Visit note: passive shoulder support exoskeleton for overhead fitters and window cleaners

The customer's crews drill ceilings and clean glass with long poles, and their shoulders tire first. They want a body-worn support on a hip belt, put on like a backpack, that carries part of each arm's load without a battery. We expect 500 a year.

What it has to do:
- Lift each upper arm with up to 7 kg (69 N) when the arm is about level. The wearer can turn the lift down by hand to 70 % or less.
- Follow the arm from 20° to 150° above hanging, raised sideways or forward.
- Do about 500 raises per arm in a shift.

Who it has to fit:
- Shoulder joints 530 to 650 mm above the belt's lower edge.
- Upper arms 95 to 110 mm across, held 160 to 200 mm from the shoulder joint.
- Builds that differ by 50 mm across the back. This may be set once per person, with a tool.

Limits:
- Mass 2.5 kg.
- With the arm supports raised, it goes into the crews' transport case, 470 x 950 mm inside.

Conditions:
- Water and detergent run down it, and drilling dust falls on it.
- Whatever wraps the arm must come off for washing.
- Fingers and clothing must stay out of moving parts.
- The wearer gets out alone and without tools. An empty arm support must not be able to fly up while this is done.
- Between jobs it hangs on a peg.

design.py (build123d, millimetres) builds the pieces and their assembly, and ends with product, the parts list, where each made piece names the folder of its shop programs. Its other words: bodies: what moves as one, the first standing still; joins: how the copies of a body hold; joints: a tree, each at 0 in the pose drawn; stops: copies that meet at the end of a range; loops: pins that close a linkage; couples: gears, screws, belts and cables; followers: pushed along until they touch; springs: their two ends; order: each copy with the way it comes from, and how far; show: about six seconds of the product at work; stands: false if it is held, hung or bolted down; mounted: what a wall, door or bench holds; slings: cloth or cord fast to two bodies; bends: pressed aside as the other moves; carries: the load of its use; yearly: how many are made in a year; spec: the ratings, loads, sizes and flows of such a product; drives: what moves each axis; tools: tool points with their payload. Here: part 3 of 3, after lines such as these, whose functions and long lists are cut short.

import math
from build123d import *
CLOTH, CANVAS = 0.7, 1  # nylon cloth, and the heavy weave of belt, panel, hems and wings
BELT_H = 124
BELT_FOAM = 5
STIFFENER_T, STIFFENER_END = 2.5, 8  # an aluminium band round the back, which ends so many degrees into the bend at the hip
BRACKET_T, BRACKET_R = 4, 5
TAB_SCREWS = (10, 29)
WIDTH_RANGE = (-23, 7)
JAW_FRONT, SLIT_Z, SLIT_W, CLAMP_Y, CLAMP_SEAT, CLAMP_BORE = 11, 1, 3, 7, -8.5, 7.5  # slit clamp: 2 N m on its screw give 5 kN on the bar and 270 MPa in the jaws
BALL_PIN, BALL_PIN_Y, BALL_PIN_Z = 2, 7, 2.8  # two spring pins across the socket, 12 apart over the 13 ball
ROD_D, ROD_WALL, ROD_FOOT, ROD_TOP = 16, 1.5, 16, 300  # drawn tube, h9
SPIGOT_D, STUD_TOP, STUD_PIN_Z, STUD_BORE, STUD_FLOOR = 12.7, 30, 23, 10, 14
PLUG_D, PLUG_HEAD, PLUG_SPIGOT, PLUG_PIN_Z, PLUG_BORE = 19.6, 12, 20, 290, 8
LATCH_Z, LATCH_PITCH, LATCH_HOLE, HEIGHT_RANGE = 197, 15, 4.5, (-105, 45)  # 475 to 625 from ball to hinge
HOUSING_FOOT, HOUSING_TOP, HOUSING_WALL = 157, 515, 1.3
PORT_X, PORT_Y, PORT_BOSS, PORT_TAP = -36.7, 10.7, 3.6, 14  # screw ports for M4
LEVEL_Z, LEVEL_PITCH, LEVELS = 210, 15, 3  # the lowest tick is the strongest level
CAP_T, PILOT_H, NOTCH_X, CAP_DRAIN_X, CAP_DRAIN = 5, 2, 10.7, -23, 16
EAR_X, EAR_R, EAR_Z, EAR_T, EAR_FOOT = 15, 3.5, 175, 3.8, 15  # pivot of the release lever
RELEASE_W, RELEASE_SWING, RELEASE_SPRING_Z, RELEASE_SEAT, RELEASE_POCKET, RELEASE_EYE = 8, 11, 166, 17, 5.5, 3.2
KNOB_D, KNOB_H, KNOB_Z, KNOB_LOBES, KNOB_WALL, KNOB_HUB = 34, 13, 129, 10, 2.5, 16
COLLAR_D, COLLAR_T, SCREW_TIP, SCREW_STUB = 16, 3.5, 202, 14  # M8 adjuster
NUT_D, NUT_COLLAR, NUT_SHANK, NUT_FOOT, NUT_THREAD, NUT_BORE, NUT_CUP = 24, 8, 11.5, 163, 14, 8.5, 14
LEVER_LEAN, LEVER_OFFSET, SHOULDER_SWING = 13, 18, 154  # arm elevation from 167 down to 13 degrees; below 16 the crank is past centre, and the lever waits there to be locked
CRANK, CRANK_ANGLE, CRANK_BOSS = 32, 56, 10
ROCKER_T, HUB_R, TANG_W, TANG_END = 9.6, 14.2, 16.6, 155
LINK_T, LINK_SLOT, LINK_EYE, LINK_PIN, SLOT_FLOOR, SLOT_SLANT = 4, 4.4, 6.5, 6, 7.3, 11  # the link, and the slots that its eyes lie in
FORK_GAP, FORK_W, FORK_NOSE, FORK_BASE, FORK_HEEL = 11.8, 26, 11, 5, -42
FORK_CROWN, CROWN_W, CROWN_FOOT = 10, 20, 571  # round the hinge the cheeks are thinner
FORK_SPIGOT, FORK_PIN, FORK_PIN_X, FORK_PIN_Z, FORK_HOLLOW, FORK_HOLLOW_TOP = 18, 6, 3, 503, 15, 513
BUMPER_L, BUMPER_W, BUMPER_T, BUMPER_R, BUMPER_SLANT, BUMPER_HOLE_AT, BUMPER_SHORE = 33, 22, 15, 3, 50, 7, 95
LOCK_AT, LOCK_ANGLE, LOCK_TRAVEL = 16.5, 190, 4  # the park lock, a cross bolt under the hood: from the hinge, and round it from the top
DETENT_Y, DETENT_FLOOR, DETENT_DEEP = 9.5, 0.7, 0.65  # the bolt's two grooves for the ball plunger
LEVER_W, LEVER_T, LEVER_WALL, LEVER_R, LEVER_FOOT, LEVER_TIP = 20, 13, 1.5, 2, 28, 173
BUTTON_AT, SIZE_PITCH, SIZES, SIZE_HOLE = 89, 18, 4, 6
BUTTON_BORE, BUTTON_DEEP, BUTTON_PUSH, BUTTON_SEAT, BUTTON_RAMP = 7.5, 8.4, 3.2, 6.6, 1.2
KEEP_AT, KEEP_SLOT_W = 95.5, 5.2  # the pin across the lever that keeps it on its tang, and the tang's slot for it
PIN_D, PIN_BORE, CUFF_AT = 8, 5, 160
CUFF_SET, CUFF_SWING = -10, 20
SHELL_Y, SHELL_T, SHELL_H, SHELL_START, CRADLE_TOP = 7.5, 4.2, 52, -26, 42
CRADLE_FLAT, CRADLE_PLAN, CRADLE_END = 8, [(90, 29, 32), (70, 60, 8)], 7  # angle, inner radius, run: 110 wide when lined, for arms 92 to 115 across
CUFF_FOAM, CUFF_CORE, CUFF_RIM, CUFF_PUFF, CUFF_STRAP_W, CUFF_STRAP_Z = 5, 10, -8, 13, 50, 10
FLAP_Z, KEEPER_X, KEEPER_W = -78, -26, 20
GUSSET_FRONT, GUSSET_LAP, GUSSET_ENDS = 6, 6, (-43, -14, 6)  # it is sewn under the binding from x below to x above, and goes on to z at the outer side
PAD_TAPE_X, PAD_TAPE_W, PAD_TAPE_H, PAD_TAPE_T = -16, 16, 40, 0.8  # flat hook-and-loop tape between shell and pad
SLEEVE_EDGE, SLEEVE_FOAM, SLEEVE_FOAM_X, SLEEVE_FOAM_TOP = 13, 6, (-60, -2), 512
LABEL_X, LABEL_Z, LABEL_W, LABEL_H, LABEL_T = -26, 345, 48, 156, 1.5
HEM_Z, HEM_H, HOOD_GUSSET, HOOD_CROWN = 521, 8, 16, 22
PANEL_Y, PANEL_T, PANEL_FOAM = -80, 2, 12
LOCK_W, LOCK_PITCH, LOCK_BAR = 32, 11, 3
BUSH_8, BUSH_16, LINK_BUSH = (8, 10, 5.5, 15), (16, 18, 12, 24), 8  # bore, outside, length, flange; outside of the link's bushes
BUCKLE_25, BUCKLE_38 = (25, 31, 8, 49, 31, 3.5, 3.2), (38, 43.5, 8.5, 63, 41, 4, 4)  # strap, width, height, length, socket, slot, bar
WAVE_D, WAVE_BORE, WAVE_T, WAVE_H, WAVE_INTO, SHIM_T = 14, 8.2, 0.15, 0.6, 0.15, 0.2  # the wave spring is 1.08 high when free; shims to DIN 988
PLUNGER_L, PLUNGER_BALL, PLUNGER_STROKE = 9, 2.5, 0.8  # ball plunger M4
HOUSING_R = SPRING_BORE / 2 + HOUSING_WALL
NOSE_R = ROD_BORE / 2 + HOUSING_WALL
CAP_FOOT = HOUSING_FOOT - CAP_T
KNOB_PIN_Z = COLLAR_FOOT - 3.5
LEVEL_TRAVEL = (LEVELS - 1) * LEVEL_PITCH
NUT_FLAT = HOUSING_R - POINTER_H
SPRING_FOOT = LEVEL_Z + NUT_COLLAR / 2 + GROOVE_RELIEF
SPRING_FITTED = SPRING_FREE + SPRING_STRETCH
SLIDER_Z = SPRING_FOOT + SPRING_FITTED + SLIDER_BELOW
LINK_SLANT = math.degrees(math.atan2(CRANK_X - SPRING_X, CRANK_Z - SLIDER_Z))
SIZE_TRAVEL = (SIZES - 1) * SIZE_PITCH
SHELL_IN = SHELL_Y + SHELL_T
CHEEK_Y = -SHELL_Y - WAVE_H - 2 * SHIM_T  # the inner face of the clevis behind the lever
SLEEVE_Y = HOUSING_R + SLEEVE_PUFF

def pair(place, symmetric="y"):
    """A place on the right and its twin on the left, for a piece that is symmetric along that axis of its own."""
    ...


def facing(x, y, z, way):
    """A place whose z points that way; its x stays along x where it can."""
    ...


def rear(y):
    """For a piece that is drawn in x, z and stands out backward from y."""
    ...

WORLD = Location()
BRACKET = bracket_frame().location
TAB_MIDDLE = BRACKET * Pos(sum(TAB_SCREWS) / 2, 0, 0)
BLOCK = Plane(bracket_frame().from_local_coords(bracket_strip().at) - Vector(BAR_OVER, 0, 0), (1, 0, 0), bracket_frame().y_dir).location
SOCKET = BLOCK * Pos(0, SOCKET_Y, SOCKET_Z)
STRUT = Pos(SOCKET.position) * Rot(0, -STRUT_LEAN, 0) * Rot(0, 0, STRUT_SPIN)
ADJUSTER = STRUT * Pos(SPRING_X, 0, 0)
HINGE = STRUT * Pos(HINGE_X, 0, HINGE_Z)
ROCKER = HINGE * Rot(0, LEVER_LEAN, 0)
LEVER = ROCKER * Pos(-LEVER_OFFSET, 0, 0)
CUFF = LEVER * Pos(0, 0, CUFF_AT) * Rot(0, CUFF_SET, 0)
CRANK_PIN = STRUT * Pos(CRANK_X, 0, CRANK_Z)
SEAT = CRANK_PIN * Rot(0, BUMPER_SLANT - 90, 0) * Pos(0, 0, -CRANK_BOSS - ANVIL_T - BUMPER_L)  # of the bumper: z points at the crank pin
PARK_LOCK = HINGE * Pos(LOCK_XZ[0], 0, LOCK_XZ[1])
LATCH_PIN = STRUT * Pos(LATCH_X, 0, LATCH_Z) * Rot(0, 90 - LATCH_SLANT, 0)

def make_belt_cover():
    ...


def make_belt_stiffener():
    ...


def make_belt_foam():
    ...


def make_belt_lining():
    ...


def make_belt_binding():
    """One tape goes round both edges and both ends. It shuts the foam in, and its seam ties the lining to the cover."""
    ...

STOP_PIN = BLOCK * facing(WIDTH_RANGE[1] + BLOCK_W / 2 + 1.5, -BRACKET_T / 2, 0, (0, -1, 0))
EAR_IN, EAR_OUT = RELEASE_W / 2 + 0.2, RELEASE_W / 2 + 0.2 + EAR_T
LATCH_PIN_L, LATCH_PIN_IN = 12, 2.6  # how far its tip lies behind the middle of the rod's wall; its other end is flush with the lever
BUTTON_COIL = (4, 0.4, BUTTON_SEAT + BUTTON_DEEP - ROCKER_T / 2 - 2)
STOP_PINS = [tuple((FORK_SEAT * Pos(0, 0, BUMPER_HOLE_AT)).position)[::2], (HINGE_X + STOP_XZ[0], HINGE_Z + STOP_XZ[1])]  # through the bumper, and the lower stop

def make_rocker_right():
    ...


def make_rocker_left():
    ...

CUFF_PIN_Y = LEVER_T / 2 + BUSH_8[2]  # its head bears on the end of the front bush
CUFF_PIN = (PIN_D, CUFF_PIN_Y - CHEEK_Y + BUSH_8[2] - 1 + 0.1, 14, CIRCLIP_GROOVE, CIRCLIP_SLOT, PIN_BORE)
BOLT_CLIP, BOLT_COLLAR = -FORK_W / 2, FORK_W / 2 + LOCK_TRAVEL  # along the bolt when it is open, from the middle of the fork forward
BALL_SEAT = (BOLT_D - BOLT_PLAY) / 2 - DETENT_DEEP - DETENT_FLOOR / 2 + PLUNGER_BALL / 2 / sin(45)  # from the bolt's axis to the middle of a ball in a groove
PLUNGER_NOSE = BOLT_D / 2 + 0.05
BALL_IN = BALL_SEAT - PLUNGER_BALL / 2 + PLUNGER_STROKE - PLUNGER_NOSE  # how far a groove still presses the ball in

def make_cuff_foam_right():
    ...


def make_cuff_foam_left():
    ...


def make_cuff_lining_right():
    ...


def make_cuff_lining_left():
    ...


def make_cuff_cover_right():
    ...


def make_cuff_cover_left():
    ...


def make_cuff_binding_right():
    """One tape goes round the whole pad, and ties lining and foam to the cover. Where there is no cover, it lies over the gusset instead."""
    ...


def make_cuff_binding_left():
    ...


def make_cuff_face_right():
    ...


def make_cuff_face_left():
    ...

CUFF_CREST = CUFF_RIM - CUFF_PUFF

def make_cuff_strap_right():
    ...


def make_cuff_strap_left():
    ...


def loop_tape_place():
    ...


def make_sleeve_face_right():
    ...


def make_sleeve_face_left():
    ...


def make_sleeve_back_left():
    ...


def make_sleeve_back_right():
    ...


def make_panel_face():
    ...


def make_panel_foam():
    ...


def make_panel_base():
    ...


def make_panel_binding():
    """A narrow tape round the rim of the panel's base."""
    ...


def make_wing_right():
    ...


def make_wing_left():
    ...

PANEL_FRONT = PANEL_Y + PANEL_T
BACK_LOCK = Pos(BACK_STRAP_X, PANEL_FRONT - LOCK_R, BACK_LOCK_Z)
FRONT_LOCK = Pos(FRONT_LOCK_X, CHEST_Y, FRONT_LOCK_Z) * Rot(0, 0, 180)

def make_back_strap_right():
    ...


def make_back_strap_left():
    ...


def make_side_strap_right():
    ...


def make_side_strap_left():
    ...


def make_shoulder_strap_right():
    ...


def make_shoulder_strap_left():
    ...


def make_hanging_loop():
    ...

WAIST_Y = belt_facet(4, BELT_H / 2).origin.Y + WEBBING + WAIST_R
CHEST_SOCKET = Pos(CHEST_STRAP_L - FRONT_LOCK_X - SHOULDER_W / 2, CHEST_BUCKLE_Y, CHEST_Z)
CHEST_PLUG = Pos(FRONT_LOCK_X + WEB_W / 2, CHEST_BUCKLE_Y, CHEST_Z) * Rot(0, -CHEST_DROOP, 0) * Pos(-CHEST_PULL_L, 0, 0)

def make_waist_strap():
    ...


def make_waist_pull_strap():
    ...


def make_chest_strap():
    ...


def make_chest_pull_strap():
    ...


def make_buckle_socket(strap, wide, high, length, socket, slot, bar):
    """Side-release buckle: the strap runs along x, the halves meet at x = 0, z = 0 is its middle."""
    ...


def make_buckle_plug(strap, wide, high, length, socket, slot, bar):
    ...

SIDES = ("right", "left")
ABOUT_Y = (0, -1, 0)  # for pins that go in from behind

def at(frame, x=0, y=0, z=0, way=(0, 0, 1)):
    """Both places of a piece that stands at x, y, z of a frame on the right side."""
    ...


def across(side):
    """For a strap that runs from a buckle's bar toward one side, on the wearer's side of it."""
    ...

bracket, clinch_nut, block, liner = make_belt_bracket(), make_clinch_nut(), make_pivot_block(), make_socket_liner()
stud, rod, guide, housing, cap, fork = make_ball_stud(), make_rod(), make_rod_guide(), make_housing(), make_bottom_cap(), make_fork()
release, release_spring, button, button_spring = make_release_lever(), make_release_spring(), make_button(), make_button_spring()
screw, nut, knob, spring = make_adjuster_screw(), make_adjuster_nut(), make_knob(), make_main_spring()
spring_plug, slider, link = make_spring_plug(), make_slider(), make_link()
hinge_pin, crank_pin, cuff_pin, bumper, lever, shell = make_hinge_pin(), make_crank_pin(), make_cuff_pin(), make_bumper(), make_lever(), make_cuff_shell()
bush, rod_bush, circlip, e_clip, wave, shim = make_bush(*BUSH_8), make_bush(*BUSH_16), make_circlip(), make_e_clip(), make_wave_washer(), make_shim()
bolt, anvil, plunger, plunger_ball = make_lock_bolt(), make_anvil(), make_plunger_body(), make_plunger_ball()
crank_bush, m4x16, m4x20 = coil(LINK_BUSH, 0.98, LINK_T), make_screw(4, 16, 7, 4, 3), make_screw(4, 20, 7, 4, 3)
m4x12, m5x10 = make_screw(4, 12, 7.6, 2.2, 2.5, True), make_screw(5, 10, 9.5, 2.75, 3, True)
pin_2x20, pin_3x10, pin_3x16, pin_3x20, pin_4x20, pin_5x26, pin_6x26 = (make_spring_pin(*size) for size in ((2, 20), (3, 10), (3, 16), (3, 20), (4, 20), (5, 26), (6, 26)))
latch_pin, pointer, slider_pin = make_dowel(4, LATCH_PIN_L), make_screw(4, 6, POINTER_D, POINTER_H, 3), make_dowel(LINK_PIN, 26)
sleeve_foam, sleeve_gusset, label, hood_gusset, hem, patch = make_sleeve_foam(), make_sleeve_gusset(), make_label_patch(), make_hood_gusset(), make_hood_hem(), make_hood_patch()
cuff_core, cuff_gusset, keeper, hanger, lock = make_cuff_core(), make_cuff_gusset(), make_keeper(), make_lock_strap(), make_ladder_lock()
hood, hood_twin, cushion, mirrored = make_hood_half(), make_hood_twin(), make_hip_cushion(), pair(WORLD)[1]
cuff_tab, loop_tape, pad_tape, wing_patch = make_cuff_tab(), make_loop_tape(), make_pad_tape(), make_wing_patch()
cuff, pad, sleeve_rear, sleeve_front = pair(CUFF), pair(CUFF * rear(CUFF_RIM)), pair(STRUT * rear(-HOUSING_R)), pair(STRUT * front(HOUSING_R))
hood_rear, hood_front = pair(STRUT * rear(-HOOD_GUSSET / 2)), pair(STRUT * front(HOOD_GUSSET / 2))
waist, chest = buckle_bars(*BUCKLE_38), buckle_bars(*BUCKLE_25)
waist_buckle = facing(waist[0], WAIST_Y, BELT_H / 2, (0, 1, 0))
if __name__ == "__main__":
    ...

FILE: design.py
    def flipped(place, thick):
        """Both places of a flat piece that is turned over for the left side."""
        return [p * Pos(0, 0, -thick / 2) for p in pair(place * Pos(0, 0, thick / 2), "z")]

    assembly = Compound(children=[
        WORLD * make_belt_cover(),  # Belt cover-1
        WORLD * make_belt_stiffener(),  # Belt stiffener-1
        WORLD * make_belt_foam(),  # Belt foam-1
        WORLD * make_belt_lining(),  # Belt lining-1
        WORLD * make_belt_binding(),  # Belt binding-1
        Pos(waist[1], WAIST_Y, BELT_H / 2) * across(-1) * make_waist_strap(),  # Waist strap-1
        Pos(waist[2], WAIST_Y, BELT_H / 2) * across(1) * make_waist_pull_strap(),  # Waist pull strap-1
        waist_buckle * make_buckle_socket(*BUCKLE_38),  # Waist buckle socket-1
        waist_buckle * make_buckle_plug(*BUCKLE_38),  # Waist buckle plug-1
        rear(PANEL_FRONT) * make_panel_base(),  # Panel base-1
        rear(PANEL_Y) * make_panel_foam(),  # Panel foam-1
        rear(PANEL_Y) * make_panel_face(),  # Panel face-1
        rear(PANEL_FRONT) * make_panel_binding(),  # Panel binding-1
        WORLD * make_hanging_loop(),  # Hanging loop-1
        WORLD * make_wing_right(),  # Wing right-1
        mirrored * make_wing_left(),  # Wing left-1
        WORLD * make_shoulder_strap_right(),  # Shoulder strap right-1
        mirrored * make_shoulder_strap_left(),  # Shoulder strap left-1
        *[p * hanger for place in (BACK_LOCK, FRONT_LOCK) for p in pair(place * Pos(0, 0, LOCK_PITCH), "x")],  # Lock strap
        *[p * lock for place in (BACK_LOCK, FRONT_LOCK) for p in pair(place, "x")],  # Ladder lock
        WORLD * make_back_strap_right(),  # Back strap right-1
        mirrored * make_back_strap_left(),  # Back strap left-1
        WORLD * make_side_strap_right(),  # Side strap right-1
        mirrored * make_side_strap_left(),  # Side strap left-1
        CHEST_SOCKET * across(-1) * make_chest_strap(),  # Chest strap-1
        CHEST_PLUG * across(1) * make_chest_pull_strap(),  # Chest pull strap-1
        CHEST_SOCKET * facing(chest[0] - chest[1], 0, 0, (0, 1, 0)) * make_buckle_socket(*BUCKLE_25),  # Chest buckle socket-1
        CHEST_PLUG * facing(chest[0] - chest[2], 0, 0, (0, 1, 0)) * make_buckle_plug(*BUCKLE_25),  # Chest buckle plug-1
        cuff[0] * make_cuff_foam_right(),  # Cuff foam right-1
        cuff[1] * make_cuff_foam_left(),  # Cuff foam left-1
        cuff[0] * make_cuff_lining_right(),  # Cuff lining right-1
        cuff[1] * make_cuff_lining_left(),  # Cuff lining left-1
        cuff[0] * make_cuff_cover_right(),  # Cuff cover right-1
        cuff[1] * make_cuff_cover_left(),  # Cuff cover left-1
        cuff[0] * make_cuff_binding_right(),  # Cuff binding right-1
        cuff[1] * make_cuff_binding_left(),  # Cuff binding left-1
        pad[0] * make_cuff_face_right(),  # Cuff face right-1
        pad[1] * make_cuff_face_left(),  # Cuff face left-1
        cuff[0] * make_cuff_strap_right(),  # Cuff strap right-1
        cuff[1] * make_cuff_strap_left(),  # Cuff strap left-1
        *[p * cuff_core for p in flipped(CUFF * rear(CUFF_CREST + CLOTH + CUFF_CORE), CUFF_CORE)],  # Cuff core
        *[p * cuff_gusset for p in at(CUFF, y=(GUSSET_FRONT + CUFF_RIM) / 2)],  # Cuff gusset
        *[p * cuff_tab for p in pair(CUFF * Pos(0, 0, CUFF_STRAP_Z), "z")],  # Cuff tab
        *[p * loop_tape for p in pair(loop_tape_place())],  # Loop tape
        *[p * pad_tape for p in at(CUFF, PAD_TAPE_X, SHELL_IN, 0, (0, 1, 0))],  # Pad hook
        *[p * pad_tape for p in at(CUFF, PAD_TAPE_X, SHELL_IN + PAD_TAPE_T, 0, (0, 1, 0))],  # Pad loop
        *[p * keeper for p in pair(CUFF * Pos(KEEPER_X, 0, 0) * Rot(0, 0, 90))],  # Keeper
        *[p * bracket for p in pair(BRACKET)],  # Belt bracket
        *[p * clinch_nut for x in TAB_SCREWS for p in at(BRACKET, x, 0, -CANVAS - STIFFENER_T, (0, 0, -1))],  # Clinch nut
        *[p * cushion for p in at(TAB_MIDDLE, z=-CANVAS - BELT_FOAM - CLOTH, way=(0, 0, -1))],  # Hip cushion
        *[p * m5x10 for x in TAB_SCREWS for p in at(BRACKET, x, 0, BRACKET_T)],  # Bracket screw
        *[p * pin_3x10 for p in pair(STOP_PIN)],  # Width stop

        *[p * block for p in pair(BLOCK, "x")],  # Pivot block
        *[p * m4x20 for p in at(BLOCK, 0, CLAMP_Y, CLAMP_SEAT, (0, 0, -1))],  # Clamp screw
        *[p * liner for p in pair(SOCKET)],  # Socket liner
        *[p * pin_2x20 for y in (-BALL_PIN_Y, BALL_PIN_Y) for p in at(SOCKET, 10, y, BALL_PIN_Z, (1, 0, 0))],  # Ball pin
        *[p * stud for p in pair(STRUT)],  # Ball stud
        *[p * pin_3x16 for p in at(STRUT, ROD_D / 2, 0, STUD_PIN_Z, (1, 0, 0))],  # Stud pin
        *[p * rod for p in pair(STRUT)],  # Rod
        *[p * guide for p in at(STRUT, z=ROD_TOP)],  # Rod guide
        *[p * pin_4x20 for p in at(STRUT, 20 - ROD_D / 2, 0, PLUG_PIN_Z, (1, 0, 0))],  # Height stop
        *[p * housing for p in pair(STRUT)],  # Housing
        *[p * cap for p in pair(STRUT)],  # Bottom cap
        *[p * m4x12 for y in (-PORT_Y, PORT_Y) for p in at(STRUT, PORT_X, y, CAP_FOOT, (0, 0, -1))],  # Cap screw
        *[p * rod_bush for p in at(STRUT, 0, 0, CAP_FOOT, (0, 0, -1))],  # Rod bush
        *[p * release for p in pair(STRUT)],  # Release lever
        *[p * pin_3x16 for p in at(STRUT, EAR_X, -EAR_OUT, EAR_Z, ABOUT_Y)],  # Release pivot
        *[p * latch_pin for p in at(LATCH_PIN, z=-LATCH_PIN_IN)],  # Latch pin
        *[p * release_spring for p in at(STRUT, NOSE_R, 0, RELEASE_SPRING_Z, (1, 0, 0))],  # Release spring
        *[p * bush for p in at(ADJUSTER, 0, 0, CAP_FOOT, (0, 0, -1))],  # Thrust bush
        *[p * screw for p in pair(ADJUSTER)],  # Adjuster screw
        *[p * circlip for p in at(ADJUSTER, z=HOUSING_FOOT + PILOT_H + 0.15)],  # Adjuster circlip
        *[p * knob for p in at(ADJUSTER, z=KNOB_Z)],  # Knob
        *[p * pin_3x16 for p in at(ADJUSTER, KNOB_HUB / 2, 0, KNOB_PIN_Z, (1, 0, 0))],  # Knob pin
        *[p * nut for p in pair(ADJUSTER)],  # Adjuster nut
        *[p * pointer for side in (-1, 1) for p in at(ADJUSTER, 0, side * NUT_FLAT, LEVEL_Z, (0, side, 0))],  # Pointer
        *[p * spring for p in at(ADJUSTER, z=SPRING_FOOT)],  # Main spring
        *[p * spring_plug for p in at(ADJUSTER, z=SLIDER_Z)],  # Spring plug
        *[p * slider for p in at(ADJUSTER, z=SLIDER_Z)],  # Slider
        *[p * slider_pin for p in at(ADJUSTER, 0, 13, SLIDER_Z, ABOUT_Y)],  # Slider pin
        *[p * link for p in flipped(CRANK_PIN * Rot(0, LINK_SLANT, 0) * rear(LINK_T / 2), LINK_T)],  # Link
        *[p * crank_pin for p in at(CRANK_PIN, y=-ROCKER_T / 2, way=ABOUT_Y)],  # Crank pin
        *[p * e_clip for p in at(CRANK_PIN, y=ROCKER_T / 2 + 0.12, way=(0, 1, 0))],  # Crank clip
        *[p * fork for p in pair(STRUT)],  # Fork
        *[p * m4x16 for y in (-PORT_Y, PORT_Y) for p in at(STRUT, PORT_X, y, HOUSING_TOP + FORK_BASE)],  # Fork screw
        *[p * pin_6x26 for p in at(STRUT, FORK_PIN_X, -FORK_W / 2, FORK_PIN_Z, ABOUT_Y)],  # Fork pin
        *[p * pin_5x26 for x, z in STOP_PINS for p in at(STRUT, x, -FORK_W / 2, z, ABOUT_Y)],  # Stop pin
        *[p * bumper for p in pair(SEAT)],  # Bumper
        *[p * anvil for p in at(SEAT, z=BUMPER_L)],  # Anvil
        *[p * bolt for p in at(PARK_LOCK, way=(0, 1, 0))],  # Lock bolt
        *[p * e_clip for p in at(PARK_LOCK, y=BOLT_CLIP - 0.02, way=ABOUT_Y)],  # Lock clip
        *[p * plunger for p in at(PARK_LOCK, PLUNGER_NOSE, DETENT_Y, 0, (-1, 0, 0))],  # Plunger body
        *[p * plunger_ball for p in at(PARK_LOCK, PLUNGER_NOSE + BALL_IN, DETENT_Y, 0, (-1, 0, 0))],  # Plunger ball
        *[p * hinge_pin for p in at(HINGE, y=-CROWN_W / 2, way=ABOUT_Y)],  # Hinge pin
        *[p * circlip for p in at(HINGE, y=CROWN_W / 2 + 0.15, way=(0, 1, 0))],  # Hinge circlip
        pair(ROCKER)[0] * make_rocker_right(),  # Rocker right-1
        pair(ROCKER)[1] * make_rocker_left(),  # Rocker left-1
        *[p * bush for side in (-1, 1) for p in at(HINGE, y=side * ROCKER_T / 2, way=(0, side, 0))],  # Hinge bush
        *[p * crank_bush for eye in (CRANK_PIN, ADJUSTER * Pos(0, 0, SLIDER_Z)) for p in at(eye, y=LINK_T / 2, way=ABOUT_Y)],  # Crank bush
        *[p * button for p in at(LEVER, z=BUTTON_AT, way=ABOUT_Y)],  # Button
        *[p * button_spring for p in at(LEVER, 0, BUTTON_DEEP - ROCKER_T / 2, BUTTON_AT, ABOUT_Y)],  # Button spring
        *[p * pin_3x20 for p in at(LEVER, LEVER_W / 2, 0, KEEP_AT, (1, 0, 0))],  # Lever stop
        *[p * lever for p in pair(LEVER)],  # Lever
        *[p * cuff_pin for p in at(CUFF, y=CUFF_PIN_Y, way=(0, 1, 0))],  # Cuff pin
        *[p * circlip for p in at(CUFF, y=CUFF_PIN_Y - CUFF_PIN[1] - 0.05, way=ABOUT_Y)],  # Cuff circlip
        *[p * bush for y, way in ((SHELL_Y, ABOUT_Y), (CHEEK_Y, (0, 1, 0))) for p in at(CUFF, y=y, way=way)],  # Cuff bush
        *[p * wave for p in at(CUFF, y=-LEVER_T / 2 - SHIM_T, way=ABOUT_Y)],  # Wave washer
        *[p * shim for y in (0, SHIM_T + WAVE_H) for p in at(CUFF, y=-LEVER_T / 2 - y, way=ABOUT_Y)],  # Shim
        *[p * shell for p in pair(CUFF, "z")],  # Cuff shell
        sleeve_rear[0] * make_sleeve_face_right(),  # Sleeve face right-1
        sleeve_rear[1] * make_sleeve_face_left(),  # Sleeve face left-1
        sleeve_front[0] * make_sleeve_back_right(),  # Sleeve back right-1
        sleeve_front[1] * make_sleeve_back_left(),  # Sleeve back left-1
        *[p * sleeve_foam for y in (-HOUSING_R, HOUSING_R + SLEEVE_FOAM) for p in flipped(STRUT * rear(y), SLEEVE_FOAM)],  # Sleeve foam
        *[p * sleeve_gusset for p in pair(STRUT)],  # Sleeve gusset
        *[p * label for p in at(STRUT, LABEL_X, -SLEEVE_Y, LABEL_Z, ABOUT_Y)],  # Label patch
        *[p * hood for p in (hood_rear[0], hood_front[1])],  # Hood half
        *[p * hood_twin for p in (hood_front[0], hood_rear[1])],  # Hood twin
        *[p * hood_gusset for p in pair(STRUT)],  # Hood gusset
        *[p * hem for p in pair(STRUT * Pos(0, 0, HEM_Z + HEM_H / 2) * Rot(90, 0, 0))],  # Hood hem
        *[p * patch for p in flipped(STRUT * rear(-SLEEVE_Y - CLOTH), CANVAS)],  # Hood patch
        *[p * wing_patch for p in flipped(STRUT * rear(-SLEEVE_Y), CANVAS)],  # Wing patch
    ])


def made(name, material, finish, **more):
    return {name: {"folder": name.lower().replace(" ", "_"), "material": material, "finish": finish, **more}}


def bought(name, what, finish=None, **more):
    return {name: {"bought": what, **({"finish": finish} if finish else {}), **more}}


def twins(*names):
    return [f"{name} {side}" for name in names for side in SIDES]


BLACK_CLOTH, BLACK_WEBBING, ANODISED, BLUE_ANODISED = "#232324 fabric", "#2e2d2b fabric", "#26282d anodised aluminium", "#2b3442 anodised aluminium"
CLOTH_PIECES = ["Belt cover", "Belt lining", "Hip cushion", "Wing patch", "Cuff gusset", "Sleeve gusset", "Hood half", "Hood twin", "Hood gusset", "Hood hem", "Hood patch",
                "Panel base", "Panel face", *twins("Cuff lining", "Cuff cover", "Cuff face", "Sleeve face", "Sleeve back", "Shoulder strap")]
WEBBING_PIECES = ["Waist strap", "Waist pull strap", "Chest strap", "Chest pull strap", "Lock strap", "Hanging loop", "Keeper", *twins("Cuff strap", "Back strap", "Side strap")]
FOAM_PIECES = ["Belt foam", "Cuff core", "Sleeve foam", "Panel foam", *twins("Cuff foam")]


def spring_pin(name, d, length):
    return bought(name, f"slotted spring pin ISO 8752 {d} x {length}, heavy duty, stainless", "stainless steel", material="stainless spring steel 301")


def flanged_bush(name, sizes, grams):
    return bought(name, "flanged plain bush {} x {} x {}, flange {}, plastic".format(*sizes), "dark grey plastic", material="filled pa6 with solid lubricant", grams=grams)


def binding(name, wide, long):
    return bought(name, f"grosgrain binding tape {wide} mm, nylon, black, {long} mm from the roll", BLACK_CLOTH, material="fabric", grams=round(wide * long * 0.00018, 1))


def thread(male, d, pitch, start, end):
    return {"male": male, "d": d, "pitch": pitch, "from": list(start), "to": list(end)}


PLUNGER = "ball plunger M4 x 9, slot, steel, 4 to 9 N"
PIECES = {name: entry for group in (
    *[made(name, "fabric", BLACK_CLOTH) for name in CLOTH_PIECES],
    *[made(name, "fabric", BLACK_WEBBING) for name in WEBBING_PIECES],
    *[made(name, "fabric", "#1b1b1c fabric") for name in twins("Wing")],
    *[made(name, "foam", "black foam") for name in FOAM_PIECES],
    made("Belt stiffener", "aluminium 6061-T6", "aluminium"),
    made("Label patch", "TPU", "#2c2d30 plastic"),
    made("Belt bracket", "aluminium 5052-H32", ANODISED),
    made("Pivot block", "aluminium 7075-T6", "#4a5568 anodised aluminium"),
    made("Socket liner", "acetal (POM)", "black plastic"),
    made("Ball stud", "stainless steel 303", "stainless steel"),
    made("Rod", "aluminium 6061-T6", ANODISED),
    made("Rod guide", "acetal (POM)", "white plastic"),
    made("Housing", "aluminium 6063-T6", BLUE_ANODISED),
    made("Bottom cap", "aluminium 6061-T6", ANODISED),
    made("Release lever", "aluminium 6061-T6", ANODISED),
    made("Release spring", "stainless steel 304", "stainless steel"),
    made("Adjuster screw", "stainless steel 303", "stainless steel", threads=[thread(True, 8, 1.25, (0, 0, SCREW_TIP), (0, 0, NUT_FOOT - 1))]),
    made("Adjuster nut", "aluminium 7075-T6", ANODISED, threads=[thread(False, 8, 1.25, (0, 0, NUT_FOOT), (0, 0, NUT_FOOT + NUT_THREAD))]),
    made("Knob", "PA6-GF30", "black plastic"),
    made("Main spring", "spring steel", "zinc flake steel"),
    made("Slider", "acetal (POM)", "white plastic"),
    *[made(name, "aluminium 7075-T6", ANODISED) for name in ("Fork", "Spring plug", "Link", "Anvil", "Lock bolt", *twins("Rocker"))],
    *[made(name, "stainless steel 303", "stainless steel") for name in ("Hinge pin", "Crank pin", "Cuff pin", "Button")],
    made("Bumper", "TPU", "black plastic"),
    made("Button spring", "stainless steel 304", "stainless steel"),
    made("Lever", "aluminium 6063-T6", BLUE_ANODISED),
    made("Cuff shell", "PA6-GF30", "black plastic"),
    bought("Cuff tab", "hook tape 50 mm, nylon, sew-on, black, from the roll", BLACK_CLOTH, material="fabric", grams=2.2),
    bought("Loop tape", "loop tape 25 mm, nylon, sew-on, black, from the roll", BLACK_CLOTH, material="fabric", grams=0.9),
    *[bought(name, "hook-and-loop fastener 16 x 40, low profile, adhesive hook and sew-on loop", BLACK_CLOTH, material="fabric", grams=0.25) for name in ("Pad hook", "Pad loop")],
    binding("Belt binding", 25, 1890), binding("Panel binding", 10, 780), *[binding(name, 25, 780) for name in twins("Cuff binding")],
    bought("Ladder lock", "ladder lock 25 mm, acetal, black", "black plastic", material="pom", grams=2.4),
    bought("Waist buckle socket", "quick-release belt buckle for 38 mm webbing, acetal, black", "black plastic", material="pom", grams=6.4),
    bought("Waist buckle plug", "quick-release belt buckle for 38 mm webbing, acetal, black", "black plastic", material="pom", grams=5.6),
    bought("Chest buckle socket", "socket of a side-release buckle 25 mm, acetal, black", "black plastic", material="pom", grams=3.2),
    bought("Chest buckle plug", "plug of a side-release buckle 25 mm, acetal, black", "black plastic", material="pom", grams=2.8),
    bought("Bracket screw", "ISO7380 M5x10", "blackened stainless steel"),
    bought("Clinch nut", "CLINCH M5", "zinc steel"),
    bought("Clamp screw", "ISO4762 M4x20", "stainless steel"),
    bought("Fork screw", "ISO4762 M4x16", "stainless steel"),
    bought("Cap screw", "ISO7380 M4x12", "stainless steel"),
    bought("Latch pin", "ISO2338 4x12", "stainless steel"),
    bought("Pointer", "ISO4762 M4x6", "stainless steel"),
    bought("Slider pin", "ISO2338 6x26", "stainless steel"),
    *[bought(name, "DIN6799 5", "stainless steel") for name in ("Crank clip", "Lock clip")],
    bought("Plunger body", PLUNGER, "blackened steel", material="mild steel", grams=0.67, threads=[thread(True, 4, 0.7, (0, 0, -PLUNGER_L), (0, 0, 0))]),
    bought("Plunger ball", PLUNGER, "hardened steel", material="hardened steel", grams=0.064),
    bought("Wave washer", "wave spring washer 8 x 14 x 0.15, for 8 mm shaft, 25 N", "stainless steel", material="stainless spring steel 301", grams=0.12, flexible=True),
    bought("Shim", "shim ring 8 x 14 x 0.2, stainless steel, DIN 988", "stainless steel", material="stainless steel 304", grams=0.16),
    bought("Crank bush", "wrapped composite bush 6 x 8 x 4", "tin-plated steel", material="mild steel strip with sintered bronze and PTFE lining", grams=0.7),
    *[bought(name, "shaft circlip DIN 471 8 x 0.8, groove 7.6 x 0.9, stainless", "stainless steel", material="stainless spring steel 301", grams=0.24, flexible=True)
      for name in ("Adjuster circlip", "Hinge circlip", "Cuff circlip")],
    *[flanged_bush(name, BUSH_8, 0.37) for name in ("Hinge bush", "Thrust bush", "Cuff bush")], flanged_bush("Rod bush", BUSH_16, 1.2),
    spring_pin("Width stop", 3, 10), spring_pin("Knob pin", 3, 16), spring_pin("Stud pin", 3, 16), spring_pin("Release pivot", 3, 16), spring_pin("Lever stop", 3, 20),
    spring_pin("Ball pin", 2, 20), spring_pin("Height stop", 4, 20), spring_pin("Stop pin", 5, 26), spring_pin("Fork pin", 6, 26),
) for name, entry in group.items()}


class Side:
    """Names, points and directions of one of the two arm supports."""

    def __init__(self, name):
        self.name, self.sign, self.number = name, 1 if name == "right" else -1, SIDES.index(name) + 1

    def __call__(self, piece, place=0):
        """This side's copy of a piece; place counts on where a side has several."""
        return f"{piece} {self.name}-1" if f"{piece} {self.name}" in PIECES else f"{piece}-{self.number + 2 * place}"

    def all(self, *pieces):
        return [self(piece, place) for piece in pieces for place in range(2 if piece in TWO_A_SIDE else 1)]

    def of(self, word):
        return f"{self.name} {word}"

    def point(self, frame, x=0, y=0, z=0):
        point = Plane(frame).from_local_coords((x, y, z))
        return [self.sign * point.X, point.Y, point.Z]

    def way(self, frame, x=0, y=0, z=0):
        return self.point(Location((0, 0, 0), frame.orientation), x, y, z)

    def axis(self, frame, x=0, y=0, z=0):
        """The axis of a turn that mirrors the right side's."""
        return [self.sign * v for v in self.way(frame, x, y, z)]

    def hood(self):
        """Its rear and its front half."""
        return [f"Hood half-{self.number}", f"Hood twin-{self.number}"][::self.sign]


TWO_A_SIDE = {"Bracket screw", "Clinch nut", "Ball pin", "Cap screw", "Pointer", "Fork screw", "Stop pin", "Hinge bush", "Crank bush", "Cuff bush", "Shim", "Sleeve foam"}
RIGHT, LEFT = Side("right"), Side("left")
SUPPORT, PRELOAD = 69, 193  # N at the third level: on each cuff, and on the adjuster with the lever up
THREAD_PITCH = 1.25
HIP_TILT, HIP_SPIN = 30, (-20, 110)  # the ball spins all round, and only the wing's cloth ends the turn
PARKED_SWIVEL = 180 - LEVER_LEAN - SHOULDER_SWING - CUFF_SET  # the cuff on an arm that hangs straight down


def bodies(s):
    return {s.of(body): copies for body, copies in {
        "block": s.all("Pivot block", "Clamp screw", "Socket liner", "Ball pin"),
        "rod": s.all("Ball stud", "Stud pin", "Rod", "Rod guide", "Height stop"),
        "housing": s.hood() + s.all("Housing", "Bottom cap", "Cap screw", "Rod bush", "Thrust bush", "Release pivot", "Release spring", "Main spring", "Fork", "Fork screw",
                                    "Fork pin", "Stop pin", "Bumper", "Anvil", "Plunger body", "Hinge pin", "Hinge circlip", "Sleeve face", "Sleeve back", "Sleeve foam",
                                    "Sleeve gusset", "Label patch", "Wing patch", "Hood gusset", "Hood hem", "Hood patch"),
        "bolt": s.all("Lock bolt", "Lock clip"),
        "ball": s.all("Plunger ball"),
        "release lever": s.all("Release lever", "Latch pin"),
        "knob": s.all("Knob", "Knob pin", "Adjuster screw", "Adjuster circlip"),
        "nut": s.all("Adjuster nut", "Pointer"),
        "slider": s.all("Slider", "Slider pin", "Spring plug"),
        "rocker": s.all("Rocker", "Hinge bush", "Crank pin", "Crank clip", "Button spring"),
        "link": s.all("Link", "Crank bush"),
        "button": s.all("Button"),
        "lever": s.all("Lever", "Lever stop", "Cuff pin", "Cuff circlip", "Wave washer") + [s("Shim")],
        "cuff": [s("Shim", 1)] + s.all("Cuff shell", "Cuff bush", "Cuff foam", "Cuff lining", "Cuff cover", "Cuff binding", "Cuff face", "Cuff core", "Cuff gusset", "Cuff strap",
                                       "Cuff tab", "Loop tape", "Pad hook", "Pad loop", "Keeper"),
    }.items()}


def joins(s):
    rear_hood, front_hood = s.hood()
    pressed = [("Width stop", "Belt bracket"), ("Fork pin", "Fork"), ("Stud pin", "Rod"), ("Height stop", "Rod"), ("Rod bush", "Bottom cap"),
               ("Thrust bush", "Bottom cap"), ("Release pivot", "Bottom cap"), ("Latch pin", "Release lever"), ("Knob pin", "Adjuster screw"),
               ("Slider pin", "Spring plug"), ("Lever stop", "Lever"), ("Bumper", "Stop pin"), ("Anvil", "Bumper")]
    pressed_pairs = [("Stop pin", "Fork"), ("Hinge bush", "Rocker"), ("Crank bush", "Link"), ("Cuff bush", "Cuff shell"), ("Ball pin", "Pivot block")]
    sewn = [("Sleeve face", "Sleeve gusset"), ("Sleeve back", "Sleeve gusset"), ("Wing", "Sleeve face"), ("Wing", "Sleeve back"), ("Wing patch", "Sleeve face"),
            ("Label patch", "Sleeve face"), ("Cuff gusset", "Cuff face"), *[(piece, "Cuff binding") for piece in ("Cuff lining", "Cuff foam", "Cuff cover", "Cuff gusset", "Keeper")],
            ("Cuff strap", "Cuff cover"), ("Keeper", "Cuff face"), ("Cuff tab", "Cuff strap"), ("Loop tape", "Cuff strap"), ("Pad loop", "Cuff foam")]
    glued = [("Cuff lining", "Cuff foam"), ("Cuff core", "Cuff face"), ("Pad hook", "Cuff shell")]
    return [
        *[[s(a), s(b), how] for how, pairs in (("press", pressed), ("sew", sewn), ("glue", glued)) for a, b in pairs],
        *[[s(a, place), s(b), "press"] for a, b in pressed_pairs for place in (0, 1)],
        *[[nut, "Belt stiffener-1", "press"] for nut in s.all("Clinch nut")],
        [s("Sleeve foam"), s("Sleeve face"), "glue"], [s("Sleeve foam", 1), s("Sleeve back"), "glue"],
        *[[half, s(other), "sew"] for half in (rear_hood, front_hood) for other in ("Hood gusset", "Hood hem")],
        [rear_hood, s("Sleeve face"), "sew"], [front_hood, s("Sleeve back"), "sew"], [s("Hood patch"), rear_hood, "sew"],
        [s("Hip cushion"), "Belt lining-1", "sew"], *[[s(strap), "Panel base-1", "sew"] for strap in ("Wing", "Shoulder strap", "Lock strap")],
        [s("Lock strap", 1), s("Shoulder strap"), "sew"], *[[s(strap), "Belt lining-1", "sew"] for strap in ("Side strap", "Back strap")],
        *[[s("Lock strap", place), s("Ladder lock", place), "sew"] for place in (0, 1)],  # in an eye round the bar
        [s("Back strap"), s("Ladder lock"), "tie"], [s("Side strap"), s("Ladder lock", 1), "tie"],  # threaded through, and held by the lock's bite
    ]


def stance(s, **moves):
    """The strut as it stands on the belt, but for the moves given."""
    return {s.of(joint): moves.get(joint.split(".")[-1], 0) * (s.sign if joint in ("hip.tilt", "hip.lean") else 1) for joint in ("width", "hip.tilt", "hip.lean", "hip.turn", "height")}


def joints(s):
    def joint(name, kind, on, moves, at, axis, travel, **more):
        return {"name": s.of(name), "type": kind, "on": on if on == "belt" else s.of(on), "moves": s.of(moves), "at": at, "axis": axis, "range": travel, **more}

    up, tilt = s.way(STRUT, z=1), [-HIP_TILT, HIP_TILT]
    return [
        joint("width", "slide", "belt", "block", s.point(BLOCK), s.way(BLOCK, x=1), list(WIDTH_RANGE), holds_by=s.all("Pivot block", "Belt bracket")),
        # "hand" is the wearer: the trunk holds the strut through the harness, and the arm holds the lever
        joint("hip", "ball", "block", "rod", s.point(SOCKET), s.axis(STRUT, z=1), {"tilt": tilt, "lean": tilt, "turn": list(HIP_SPIN)}, holds_by="hand",
              after={(LEFT if s is RIGHT else RIGHT).of("hip.lean"): s.sign * HIP_TILT}),  # a strut that leans this far inward takes the other with it, as on the trunk
        joint("height", "slide", "rod", "housing", s.point(STRUT, z=LATCH_Z), up, list(HEIGHT_RANGE), after={s.of("release"): RELEASE_SWING},
              holds_by=s.all("Latch pin", "Rod")),
        joint("release", "hinge", "housing", "release lever", s.point(STRUT, EAR_X, 0, EAR_Z), s.axis(STRUT, y=1), [0, RELEASE_SWING]),
        joint("wheel", "hinge", "housing", "knob", s.point(ADJUSTER, z=CAP_FOOT), s.way(STRUT, z=-1), [0, 360 * LEVEL_TRAVEL / THREAD_PITCH]),
        joint("level", "slide", "housing", "nut", s.point(ADJUSTER, z=LEVEL_Z), up, [0, LEVEL_TRAVEL]),
        joint("shoulder", "hinge", "housing", "rocker", s.point(HINGE), s.axis(STRUT, y=1), [0, SHOULDER_SWING], holds_by="hand",
              after={**stance(s), s.of("swivel"): PARKED_SWIVEL}),  # it swings in any stance of the strut
        joint("lock", "slide", "housing", "bolt", s.point(PARK_LOCK), s.way(STRUT, y=-1), [0, LOCK_TRAVEL], holds_by=s.all("Plunger ball", "Lock bolt"),
              after={**stance(s), s.of("shoulder"): SHOULDER_SWING, s.of("swivel"): PARKED_SWIVEL}),
        joint("detent", "slide", "housing", "ball", s.point(PARK_LOCK, BALL_SEAT, DETENT_Y), s.way(STRUT, x=1), [-BALL_IN, PLUNGER_STROKE - BALL_IN]),
        joint("crank", "hinge", "rocker", "link", s.point(CRANK_PIN), s.axis(STRUT, y=1), None),
        joint("stretch", "slide", "housing", "slider", s.point(ADJUSTER, z=SLIDER_Z), up, [0, 2 * CRANK]),
        joint("push", "slide", "rocker", "button", s.point(LEVER, z=BUTTON_AT), s.way(LEVER, y=1), [0, BUTTON_PUSH]),
        joint("size", "slide", "rocker", "lever", s.point(LEVER, z=BUTTON_AT), s.way(LEVER, z=1), [0, SIZE_TRAVEL], holds_by=s.all("Button", "Lever"), after={s.of("push"): BUTTON_PUSH}),
        # The swivel is no setting: its friction only keeps the empty cuff from flopping, and the arm turns it
        joint("swivel", "hinge", "lever", "cuff", s.point(CUFF), s.axis(CUFF, y=1), [-CUFF_SWING - CUFF_SET, CUFF_SWING - CUFF_SET],
              holds_by=[s("Wave washer"), s("Shim", 1)]),
    ]


def stops(s):
    return [{"joint": s.of(joint), "at": at, "between": between} for joint, at, between in (
        ("width", WIDTH_RANGE[0], s.all("Pivot block", "Belt bracket")), ("width", WIDTH_RANGE[1], s.all("Pivot block", "Width stop")),
        *[("height", end, s.all("Housing", "Height stop")) for end in HEIGHT_RANGE],
        ("release", 0, s.all("Release lever", "Housing")), ("release", RELEASE_SWING, s.all("Release lever", "Bottom cap")),
        *[("level", end, [s("Pointer"), s("Housing")]) for end in (0, LEVEL_TRAVEL)],
        ("shoulder", 0, s.all("Rocker", "Anvil")), ("shoulder", SHOULDER_SWING, [s("Rocker"), s("Stop pin", 1)]),
        ("lock", 0, s.all("Lock clip", "Fork")), ("lock", LOCK_TRAVEL, s.all("Lock bolt", "Fork")),
        ("push", 0, s.all("Button", "Lever")), ("push", BUTTON_PUSH, s.all("Button", "Rocker")),
        *[("size", end, s.all("Rocker", "Lever stop")) for end in (0, SIZE_TRAVEL)],
        *[("swivel", end - CUFF_SET, s.all("Cuff shell", "Lever")) for end in (-CUFF_SWING, CUFF_SWING)],
    )]


def springs(s):
    floor = BUTTON_DEEP - ROCKER_T / 2
    return [{"copy": s(spring), "from": [s.of(a), start], "to": [s.of(b), end]} for spring, a, start, b, end in (
        ("Main spring", "nut", s.point(ADJUSTER, z=SPRING_FOOT), "slider", s.point(ADJUSTER, z=SPRING_FOOT + SPRING_FITTED)),
        ("Release spring", "housing", s.point(STRUT, NOSE_R, 0, RELEASE_SPRING_Z), "release lever", s.point(STRUT, RELEASE_SEAT, 0, RELEASE_SPRING_Z)),
        ("Button spring", "rocker", s.point(LEVER, 0, floor, BUTTON_AT), "button", s.point(LEVER, 0, floor - BUTTON_COIL[2], BUTTON_AT)),
    )]


def put(copies, way=None, travel=0, **more):
    return {"put": [copies] if isinstance(copies, str) else copies, **({"from": way, "travel": travel} if way else {}), **more}


def group(name, steps, *place, **more):
    """Builds a group aside, and puts it in."""
    return [{"group": name, "steps": steps}, put("@" + name, *place, **more)]


def belt_steps(s):
    return [
        put(s("Belt bracket"), s.way(BRACKET, z=1), 20),
        put(s.all("Bracket screw"), s.way(BRACKET, z=1), 15),
        *group(s.of("hip block"), [put(s("Pivot block")), put(s("Socket liner"), s.way(BLOCK, z=1), 20)], s.way(BLOCK, x=1), 40),
        put(s("Clamp screw"), s.way(BLOCK, z=-1), 25),
        put(s("Width stop"), s.way(BLOCK, y=-1), 15),
    ]


def strut_ways(s):
    """Up, down, back, ahead, outward and inward."""
    return [s.way(STRUT, *way) for way in ((0, 0, 1), (0, 0, -1), (0, -1, 0), (0, 1, 0), (1, 0, 0), (-1, 0, 0))]


def head_steps(s):
    """Fork, rocker and spring are put together on the bench, with the spring slack."""
    up, down, back, ahead, out, _ = strut_ways(s)
    return [
        put(s("Fork")),
        put(s("Bumper"), s.way(SEAT, z=1), 50), put(s("Anvil"), s.way(SEAT, z=1), 12), put(s.all("Stop pin"), back, 30),
        put(s("Lock bolt"), ahead, 40), put(s("Lock clip"), s.way(PARK_LOCK, x=-1), 12), put(s.all("Plunger body", "Plunger ball"), out, 15),
        *group(s.of("arm"), [
            put(s("Rocker")), put(s("Hinge bush"), back, 10), put(s("Hinge bush", 1), ahead, 10),
            put(s("Button spring"), back, 12), put(s("Button"), back, 12),
            put(s("Lever"), s.way(LEVER, z=1), 135, aside={s("Button"): s.way(LEVER, y=BUTTON_PUSH)}), put(s("Lever stop"), s.way(LEVER, x=1), 25)], s.way(STRUT, -0.6, 0, 0.8), 60),
        put(s("Hinge pin"), back, 30), put(s("Hinge circlip"), ahead, 10),
        *group(s.of("pull"), [
            put(s("Link")), put(s.all("Crank bush"), back, 10),
            *group(s.of("upper plug"), [put(s("Spring plug")), put(s("Slider"), up, 20)], down, 20), put(s("Slider pin"), back, 30),
            put(s("Main spring"), down, 20), put(s("Adjuster nut"), down, 20)], s.way(SEAT, x=-1), 40),
        put(s("Crank pin"), back, 30), put(s("Crank clip"), s.way(CRANK_PIN, x=-1), 12),
    ]


def strut_steps(s):
    up, down, back, ahead, out, inward = strut_ways(s)
    return [
        put(s("Housing")),
        *group(s.of("telescope"), [put(s("Rod")), put(s("Ball stud"), down, 25), put(s("Stud pin"), out, 20), put(s("Rod guide"), up, 25)], up, 540),
        put(s("Height stop"), out, 25),
        *group(s.of("head"), head_steps(s), up, 370),
        put(s.all("Fork screw"), up, 20), put(s("Fork pin"), back, 30),
        put(s("Pointer"), back, 15), put(s("Pointer", 1), ahead, 15),
        *group(s.of("adjuster"), [
            put(s("Bottom cap")), put(s.all("Rod bush", "Thrust bush"), down, 15), put(s("Adjuster screw"), down, 60), put(s("Adjuster circlip"), up, 50)], down, 220),
        put(s.all("Cap screw"), down, 15),
        *group(s.of("latch"), [put(s("Release lever")), put(s("Latch pin"), s.way(LATCH_PIN, z=1), 14), put(s("Release spring"), inward, 10)], s.way(LATCH_PIN, z=1), 20),
        put(s("Release pivot"), back, 20),
    ]


def cover_steps(s):
    """Sleeve, hood and wing are sewn while they are empty: the patches first, then the panels edge to edge with a flatlock stitch."""
    up, down, back, ahead, _, _ = strut_ways(s)
    rear_hood, front_hood = s.hood()
    return [
        put(s("Sleeve face")), put(s("Label patch"), back, 10), put(s("Sleeve foam"), ahead, 20), put(s("Sleeve gusset"), ahead, 20),
        *group(s.of("sleeve pad"), [put(s("Sleeve back")), put(s("Sleeve foam", 1), back, 20)], ahead, 20),
        put(s("Wing"), in_place="threaded"), put(s("Wing patch"), back, 10),
        *group(s.of("hood"), [put(rear_hood), put(s("Hood patch"), back, 10), put(s("Hood gusset"), ahead, 20), put(front_hood, ahead, 20), put(s("Hood hem"), down, 15)], up, 20),
    ]


def cuff_pad_steps(s):
    """The cuff's cloth is sewn while it is empty."""
    _, _, back, ahead, _, _ = strut_ways(s)
    return [
        put(s("Cuff foam")), put(s("Cuff lining"), s.way(CUFF, z=1), 160), put(s.all("Pad hook", "Pad loop"), back, 10), put(s("Cuff binding"), in_place="threaded"),
        *group(s.of("pad"), [put(s("Cuff face")), put(s("Keeper"), s.way(CUFF, z=1), 90), put(s("Cuff gusset"), ahead, 25), put(s("Cuff core"), ahead, 30)], back, 40),
        *group(s.of("closure"), [
            put(s("Cuff strap")), put(s("Cuff cover"), s.way(CUFF, z=1), 130), put(s("Cuff tab"), s.way(CUFF, x=1), 60), put(s("Loop tape"), back, 10)], in_place="threaded"),
    ]


def fitting_steps(s):
    """The strut goes into its cover rod first, through the hood's opening. Knob and cuff follow."""
    _, down, back, ahead, _, inward = strut_ways(s)

    def into_clevis(copy, y):
        return put(copy, path=[s.way(CUFF, y=y), s.way(CUFF, y=y, z=25)])

    return [
        *group(s.of("strut"), strut_steps(s), along=s("Sleeve gusset")),
        put(s.all("Ball pin"), s.way(BLOCK, x=1), 30),
        put(s("Knob"), down, 20), put(s("Knob pin"), inward, 20),
        *group(s.of("cradle"), [
            put(s("Cuff shell")), into_clevis(s("Cuff bush"), -6), *[into_clevis(copy, 6) for copy in (s("Cuff bush", 1), s("Shim", 1), s("Wave washer"), s("Shim"))]], s.way(LEVER, z=1), 40),
        put(s("Cuff pin"), ahead, 35), put(s("Cuff circlip"), back, 10),
        *group(s.of("cuff pad"), cuff_pad_steps(s), along=s("Cuff shell")),
    ]


def harness_steps(s):
    return [
        put(s("Shoulder strap"), [0, 0, 1], 140),
        *group(s.of("cover"), cover_steps(s), [0, -1, 0], 40),
        *group(s.of("back lock"), [put(s("Ladder lock")), put(s("Lock strap"), in_place="threaded"), put(s("Back strap"), in_place="threaded")], [0, 1, 0], 20),
        *group(s.of("front lock"), [put(s("Ladder lock", 1)), put(s("Lock strap", 1), in_place="threaded"), put(s("Side strap"), in_place="threaded")], [0, 1, 0], 20),
    ]


def both(work):
    return [entry for s in (RIGHT, LEFT) for entry in work(s)]


def arms(shoulder, swivel=0, **strut):
    """The same pose of both arm supports."""
    return {joint: value for s in (RIGHT, LEFT) for joint, value in {**stance(s, **strut), s.of("shoulder"): shoulder, s.of("swivel"): swivel}.items()}


def locks(travel):
    return {s.of("lock"): travel for s in (RIGHT, LEFT)}


product = {
    "name": "Passive shoulder exoskeleton",
    "yearly": 500,
    "pieces": PIECES,
    "bodies": {"belt": [], **bodies(RIGHT), **bodies(LEFT)},  # the harness is limp and goes with the wearer's trunk; it is counted with the belt
    # Every screw is set with threadlocker, which is not listed
    "joins": [
        *[[piece, "Belt cover-1", "sew"] for piece in ("Belt binding-1", "Waist strap-1", "Waist pull strap-1")],
        ["Belt binding-1", "Belt lining-1", "sew"], ["Panel binding-1", "Panel base-1", "sew"],
        ["Belt foam-1", "Belt cover-1", "glue"], ["Belt lining-1", "Belt foam-1", "glue"],
        ["Panel face-1", "Panel base-1", "sew"], ["Panel foam-1", "Panel base-1", "glue"], ["Hanging loop-1", "Panel base-1", "sew"],
        ["Chest strap-1", LEFT("Lock strap", 1), "sew"], ["Chest pull strap-1", RIGHT("Lock strap", 1), "sew"],
        *[[f"{where} strap-1", f"{where} buckle socket-1", "sew"] for where in ("Waist", "Chest")],  # in an eye round the bar
        *[[f"{where} pull strap-1", f"{where} buckle plug-1", "tie"] for where in ("Waist", "Chest")],  # threaded through, and held by the plug's bite
        *both(joins),
    ],
    "joints": [{key: value for key, value in joint.items() if value is not None} for joint in both(joints)],
    "stops": both(stops),
    "loops": both(lambda s: [{"between": [s.of("link"), s.of("slider")], "at": s.point(ADJUSTER, z=SLIDER_Z), "axis": s.axis(STRUT, y=1)}]),
    "couples": both(lambda s: [{"follows": s.of("level"), "drive": s.of("wheel"), "ratio": THREAD_PITCH / 360, "between": s.all("Adjuster nut", "Adjuster screw")}]),
    "followers": both(lambda s: [{"joint": s.of("detent"), "between": s.all("Plunger ball", "Lock bolt"), "toward": -1}]),
    "springs": both(springs),
    "slings": both(lambda s: [[s("Wing"), "belt", s.of("housing")]]),  # the wing's inner end is on the back panel
    "bends": both(lambda s: [[s("Wing"), s(part)] for part in ("Link", "Slider", "Slider pin", "Spring plug")]),  # it is the sleeve round them that folds the wing
    # The springs and the wearer do all the work: there is no motor, supply, sensor or wire.
    "drives": [],
    "tools": both(lambda s: [{"on": s("Cuff shell"), "at": s.point(CUFF, CRADLE_FLAT, SHELL_IN + CRADLE_PLAN[0][1] + CRADLE_PLAN[0][2], 0), "payload_kg": 7}]),

    "order": [
        put("Belt cover-1"),
        *group("band", [put("Belt stiffener-1"), *both(lambda s: [put(s.all("Clinch nut"), s.way(BRACKET, z=-1), 10)])], [0, 0, -1], 120),
        put("Belt foam-1", [0, 0, -1], 130),
        *group("lining", [put("Belt lining-1"), *both(lambda s: [put(s("Hip cushion"), s.way(BRACKET, z=-1), 15)])], [0, 0, -1], 130),
        put("Belt binding-1", in_place="threaded"),
        *group("waist", [put(["Waist buckle socket-1", "Waist buckle plug-1"]), put(["Waist strap-1", "Waist pull strap-1"], in_place="threaded")], [0, 1, 0], 20),
        *group("harness", [
            put("Panel base-1"), put("Panel binding-1", in_place="threaded"), put("Panel foam-1", [0, -1, 0], 15), put("Panel face-1", [0, -1, 0], 20), put("Hanging loop-1", [0, 0, 1], 30),
            *both(harness_steps),
            *group("chest socket", [put("Chest buckle socket-1"), put("Chest strap-1", in_place="threaded")], [0, 1, 0], 15),
            *group("chest plug", [put("Chest buckle plug-1"), put("Chest pull strap-1", in_place="threaded")], [0, 1, 0], 15)], [0, 0, 1], 120),
        *both(belt_steps),
        *both(fitting_steps),
    ],
    "show": [
        {"move": arms(SHOULDER_SWING, PARKED_SWIVEL), "seconds": 1.5},
        {"move": locks(LOCK_TRAVEL), "seconds": 0.4},
        {"move": locks(0), "seconds": 0.4},
        {"move": arms(75, 10, turn=40, lean=-6), "seconds": 1.2},
        {"move": arms(25, 20, turn=75, lean=-9, tilt=5), "seconds": 1},
        {"move": arms(72, 10, turn=75, lean=-9, tilt=3), "seconds": 1},
        {"move": arms(40, 10, turn=20, lean=-6), "seconds": 0.8},
        {"move": arms(0), "seconds": 0.8},
    ],
    "carries": both(lambda s: [{"on": [s("Cuff shell")], "newtons": SUPPORT, "way": s.way(CUFF, x=1)}]),  # the arm lies in the cradle
    "stands": False,
    "mounted": ["Belt lining-1"],  # it is worn, not bolted down: the hips hold the belt
    "spec": {
        "size": [420, None, 850],
        "grams": 2500,
        "loads": both(lambda s: [{"joint": s.of("shoulder"), "newton_metres": SUPPORT * CUFF_AT / 1000}]),
        "work": both(lambda s: [{"drive": s.of("wheel"), "by": "hand", "out": s.of("level"), "travel": LEVEL_TRAVEL, "newtons": PRELOAD}]),
    },
}
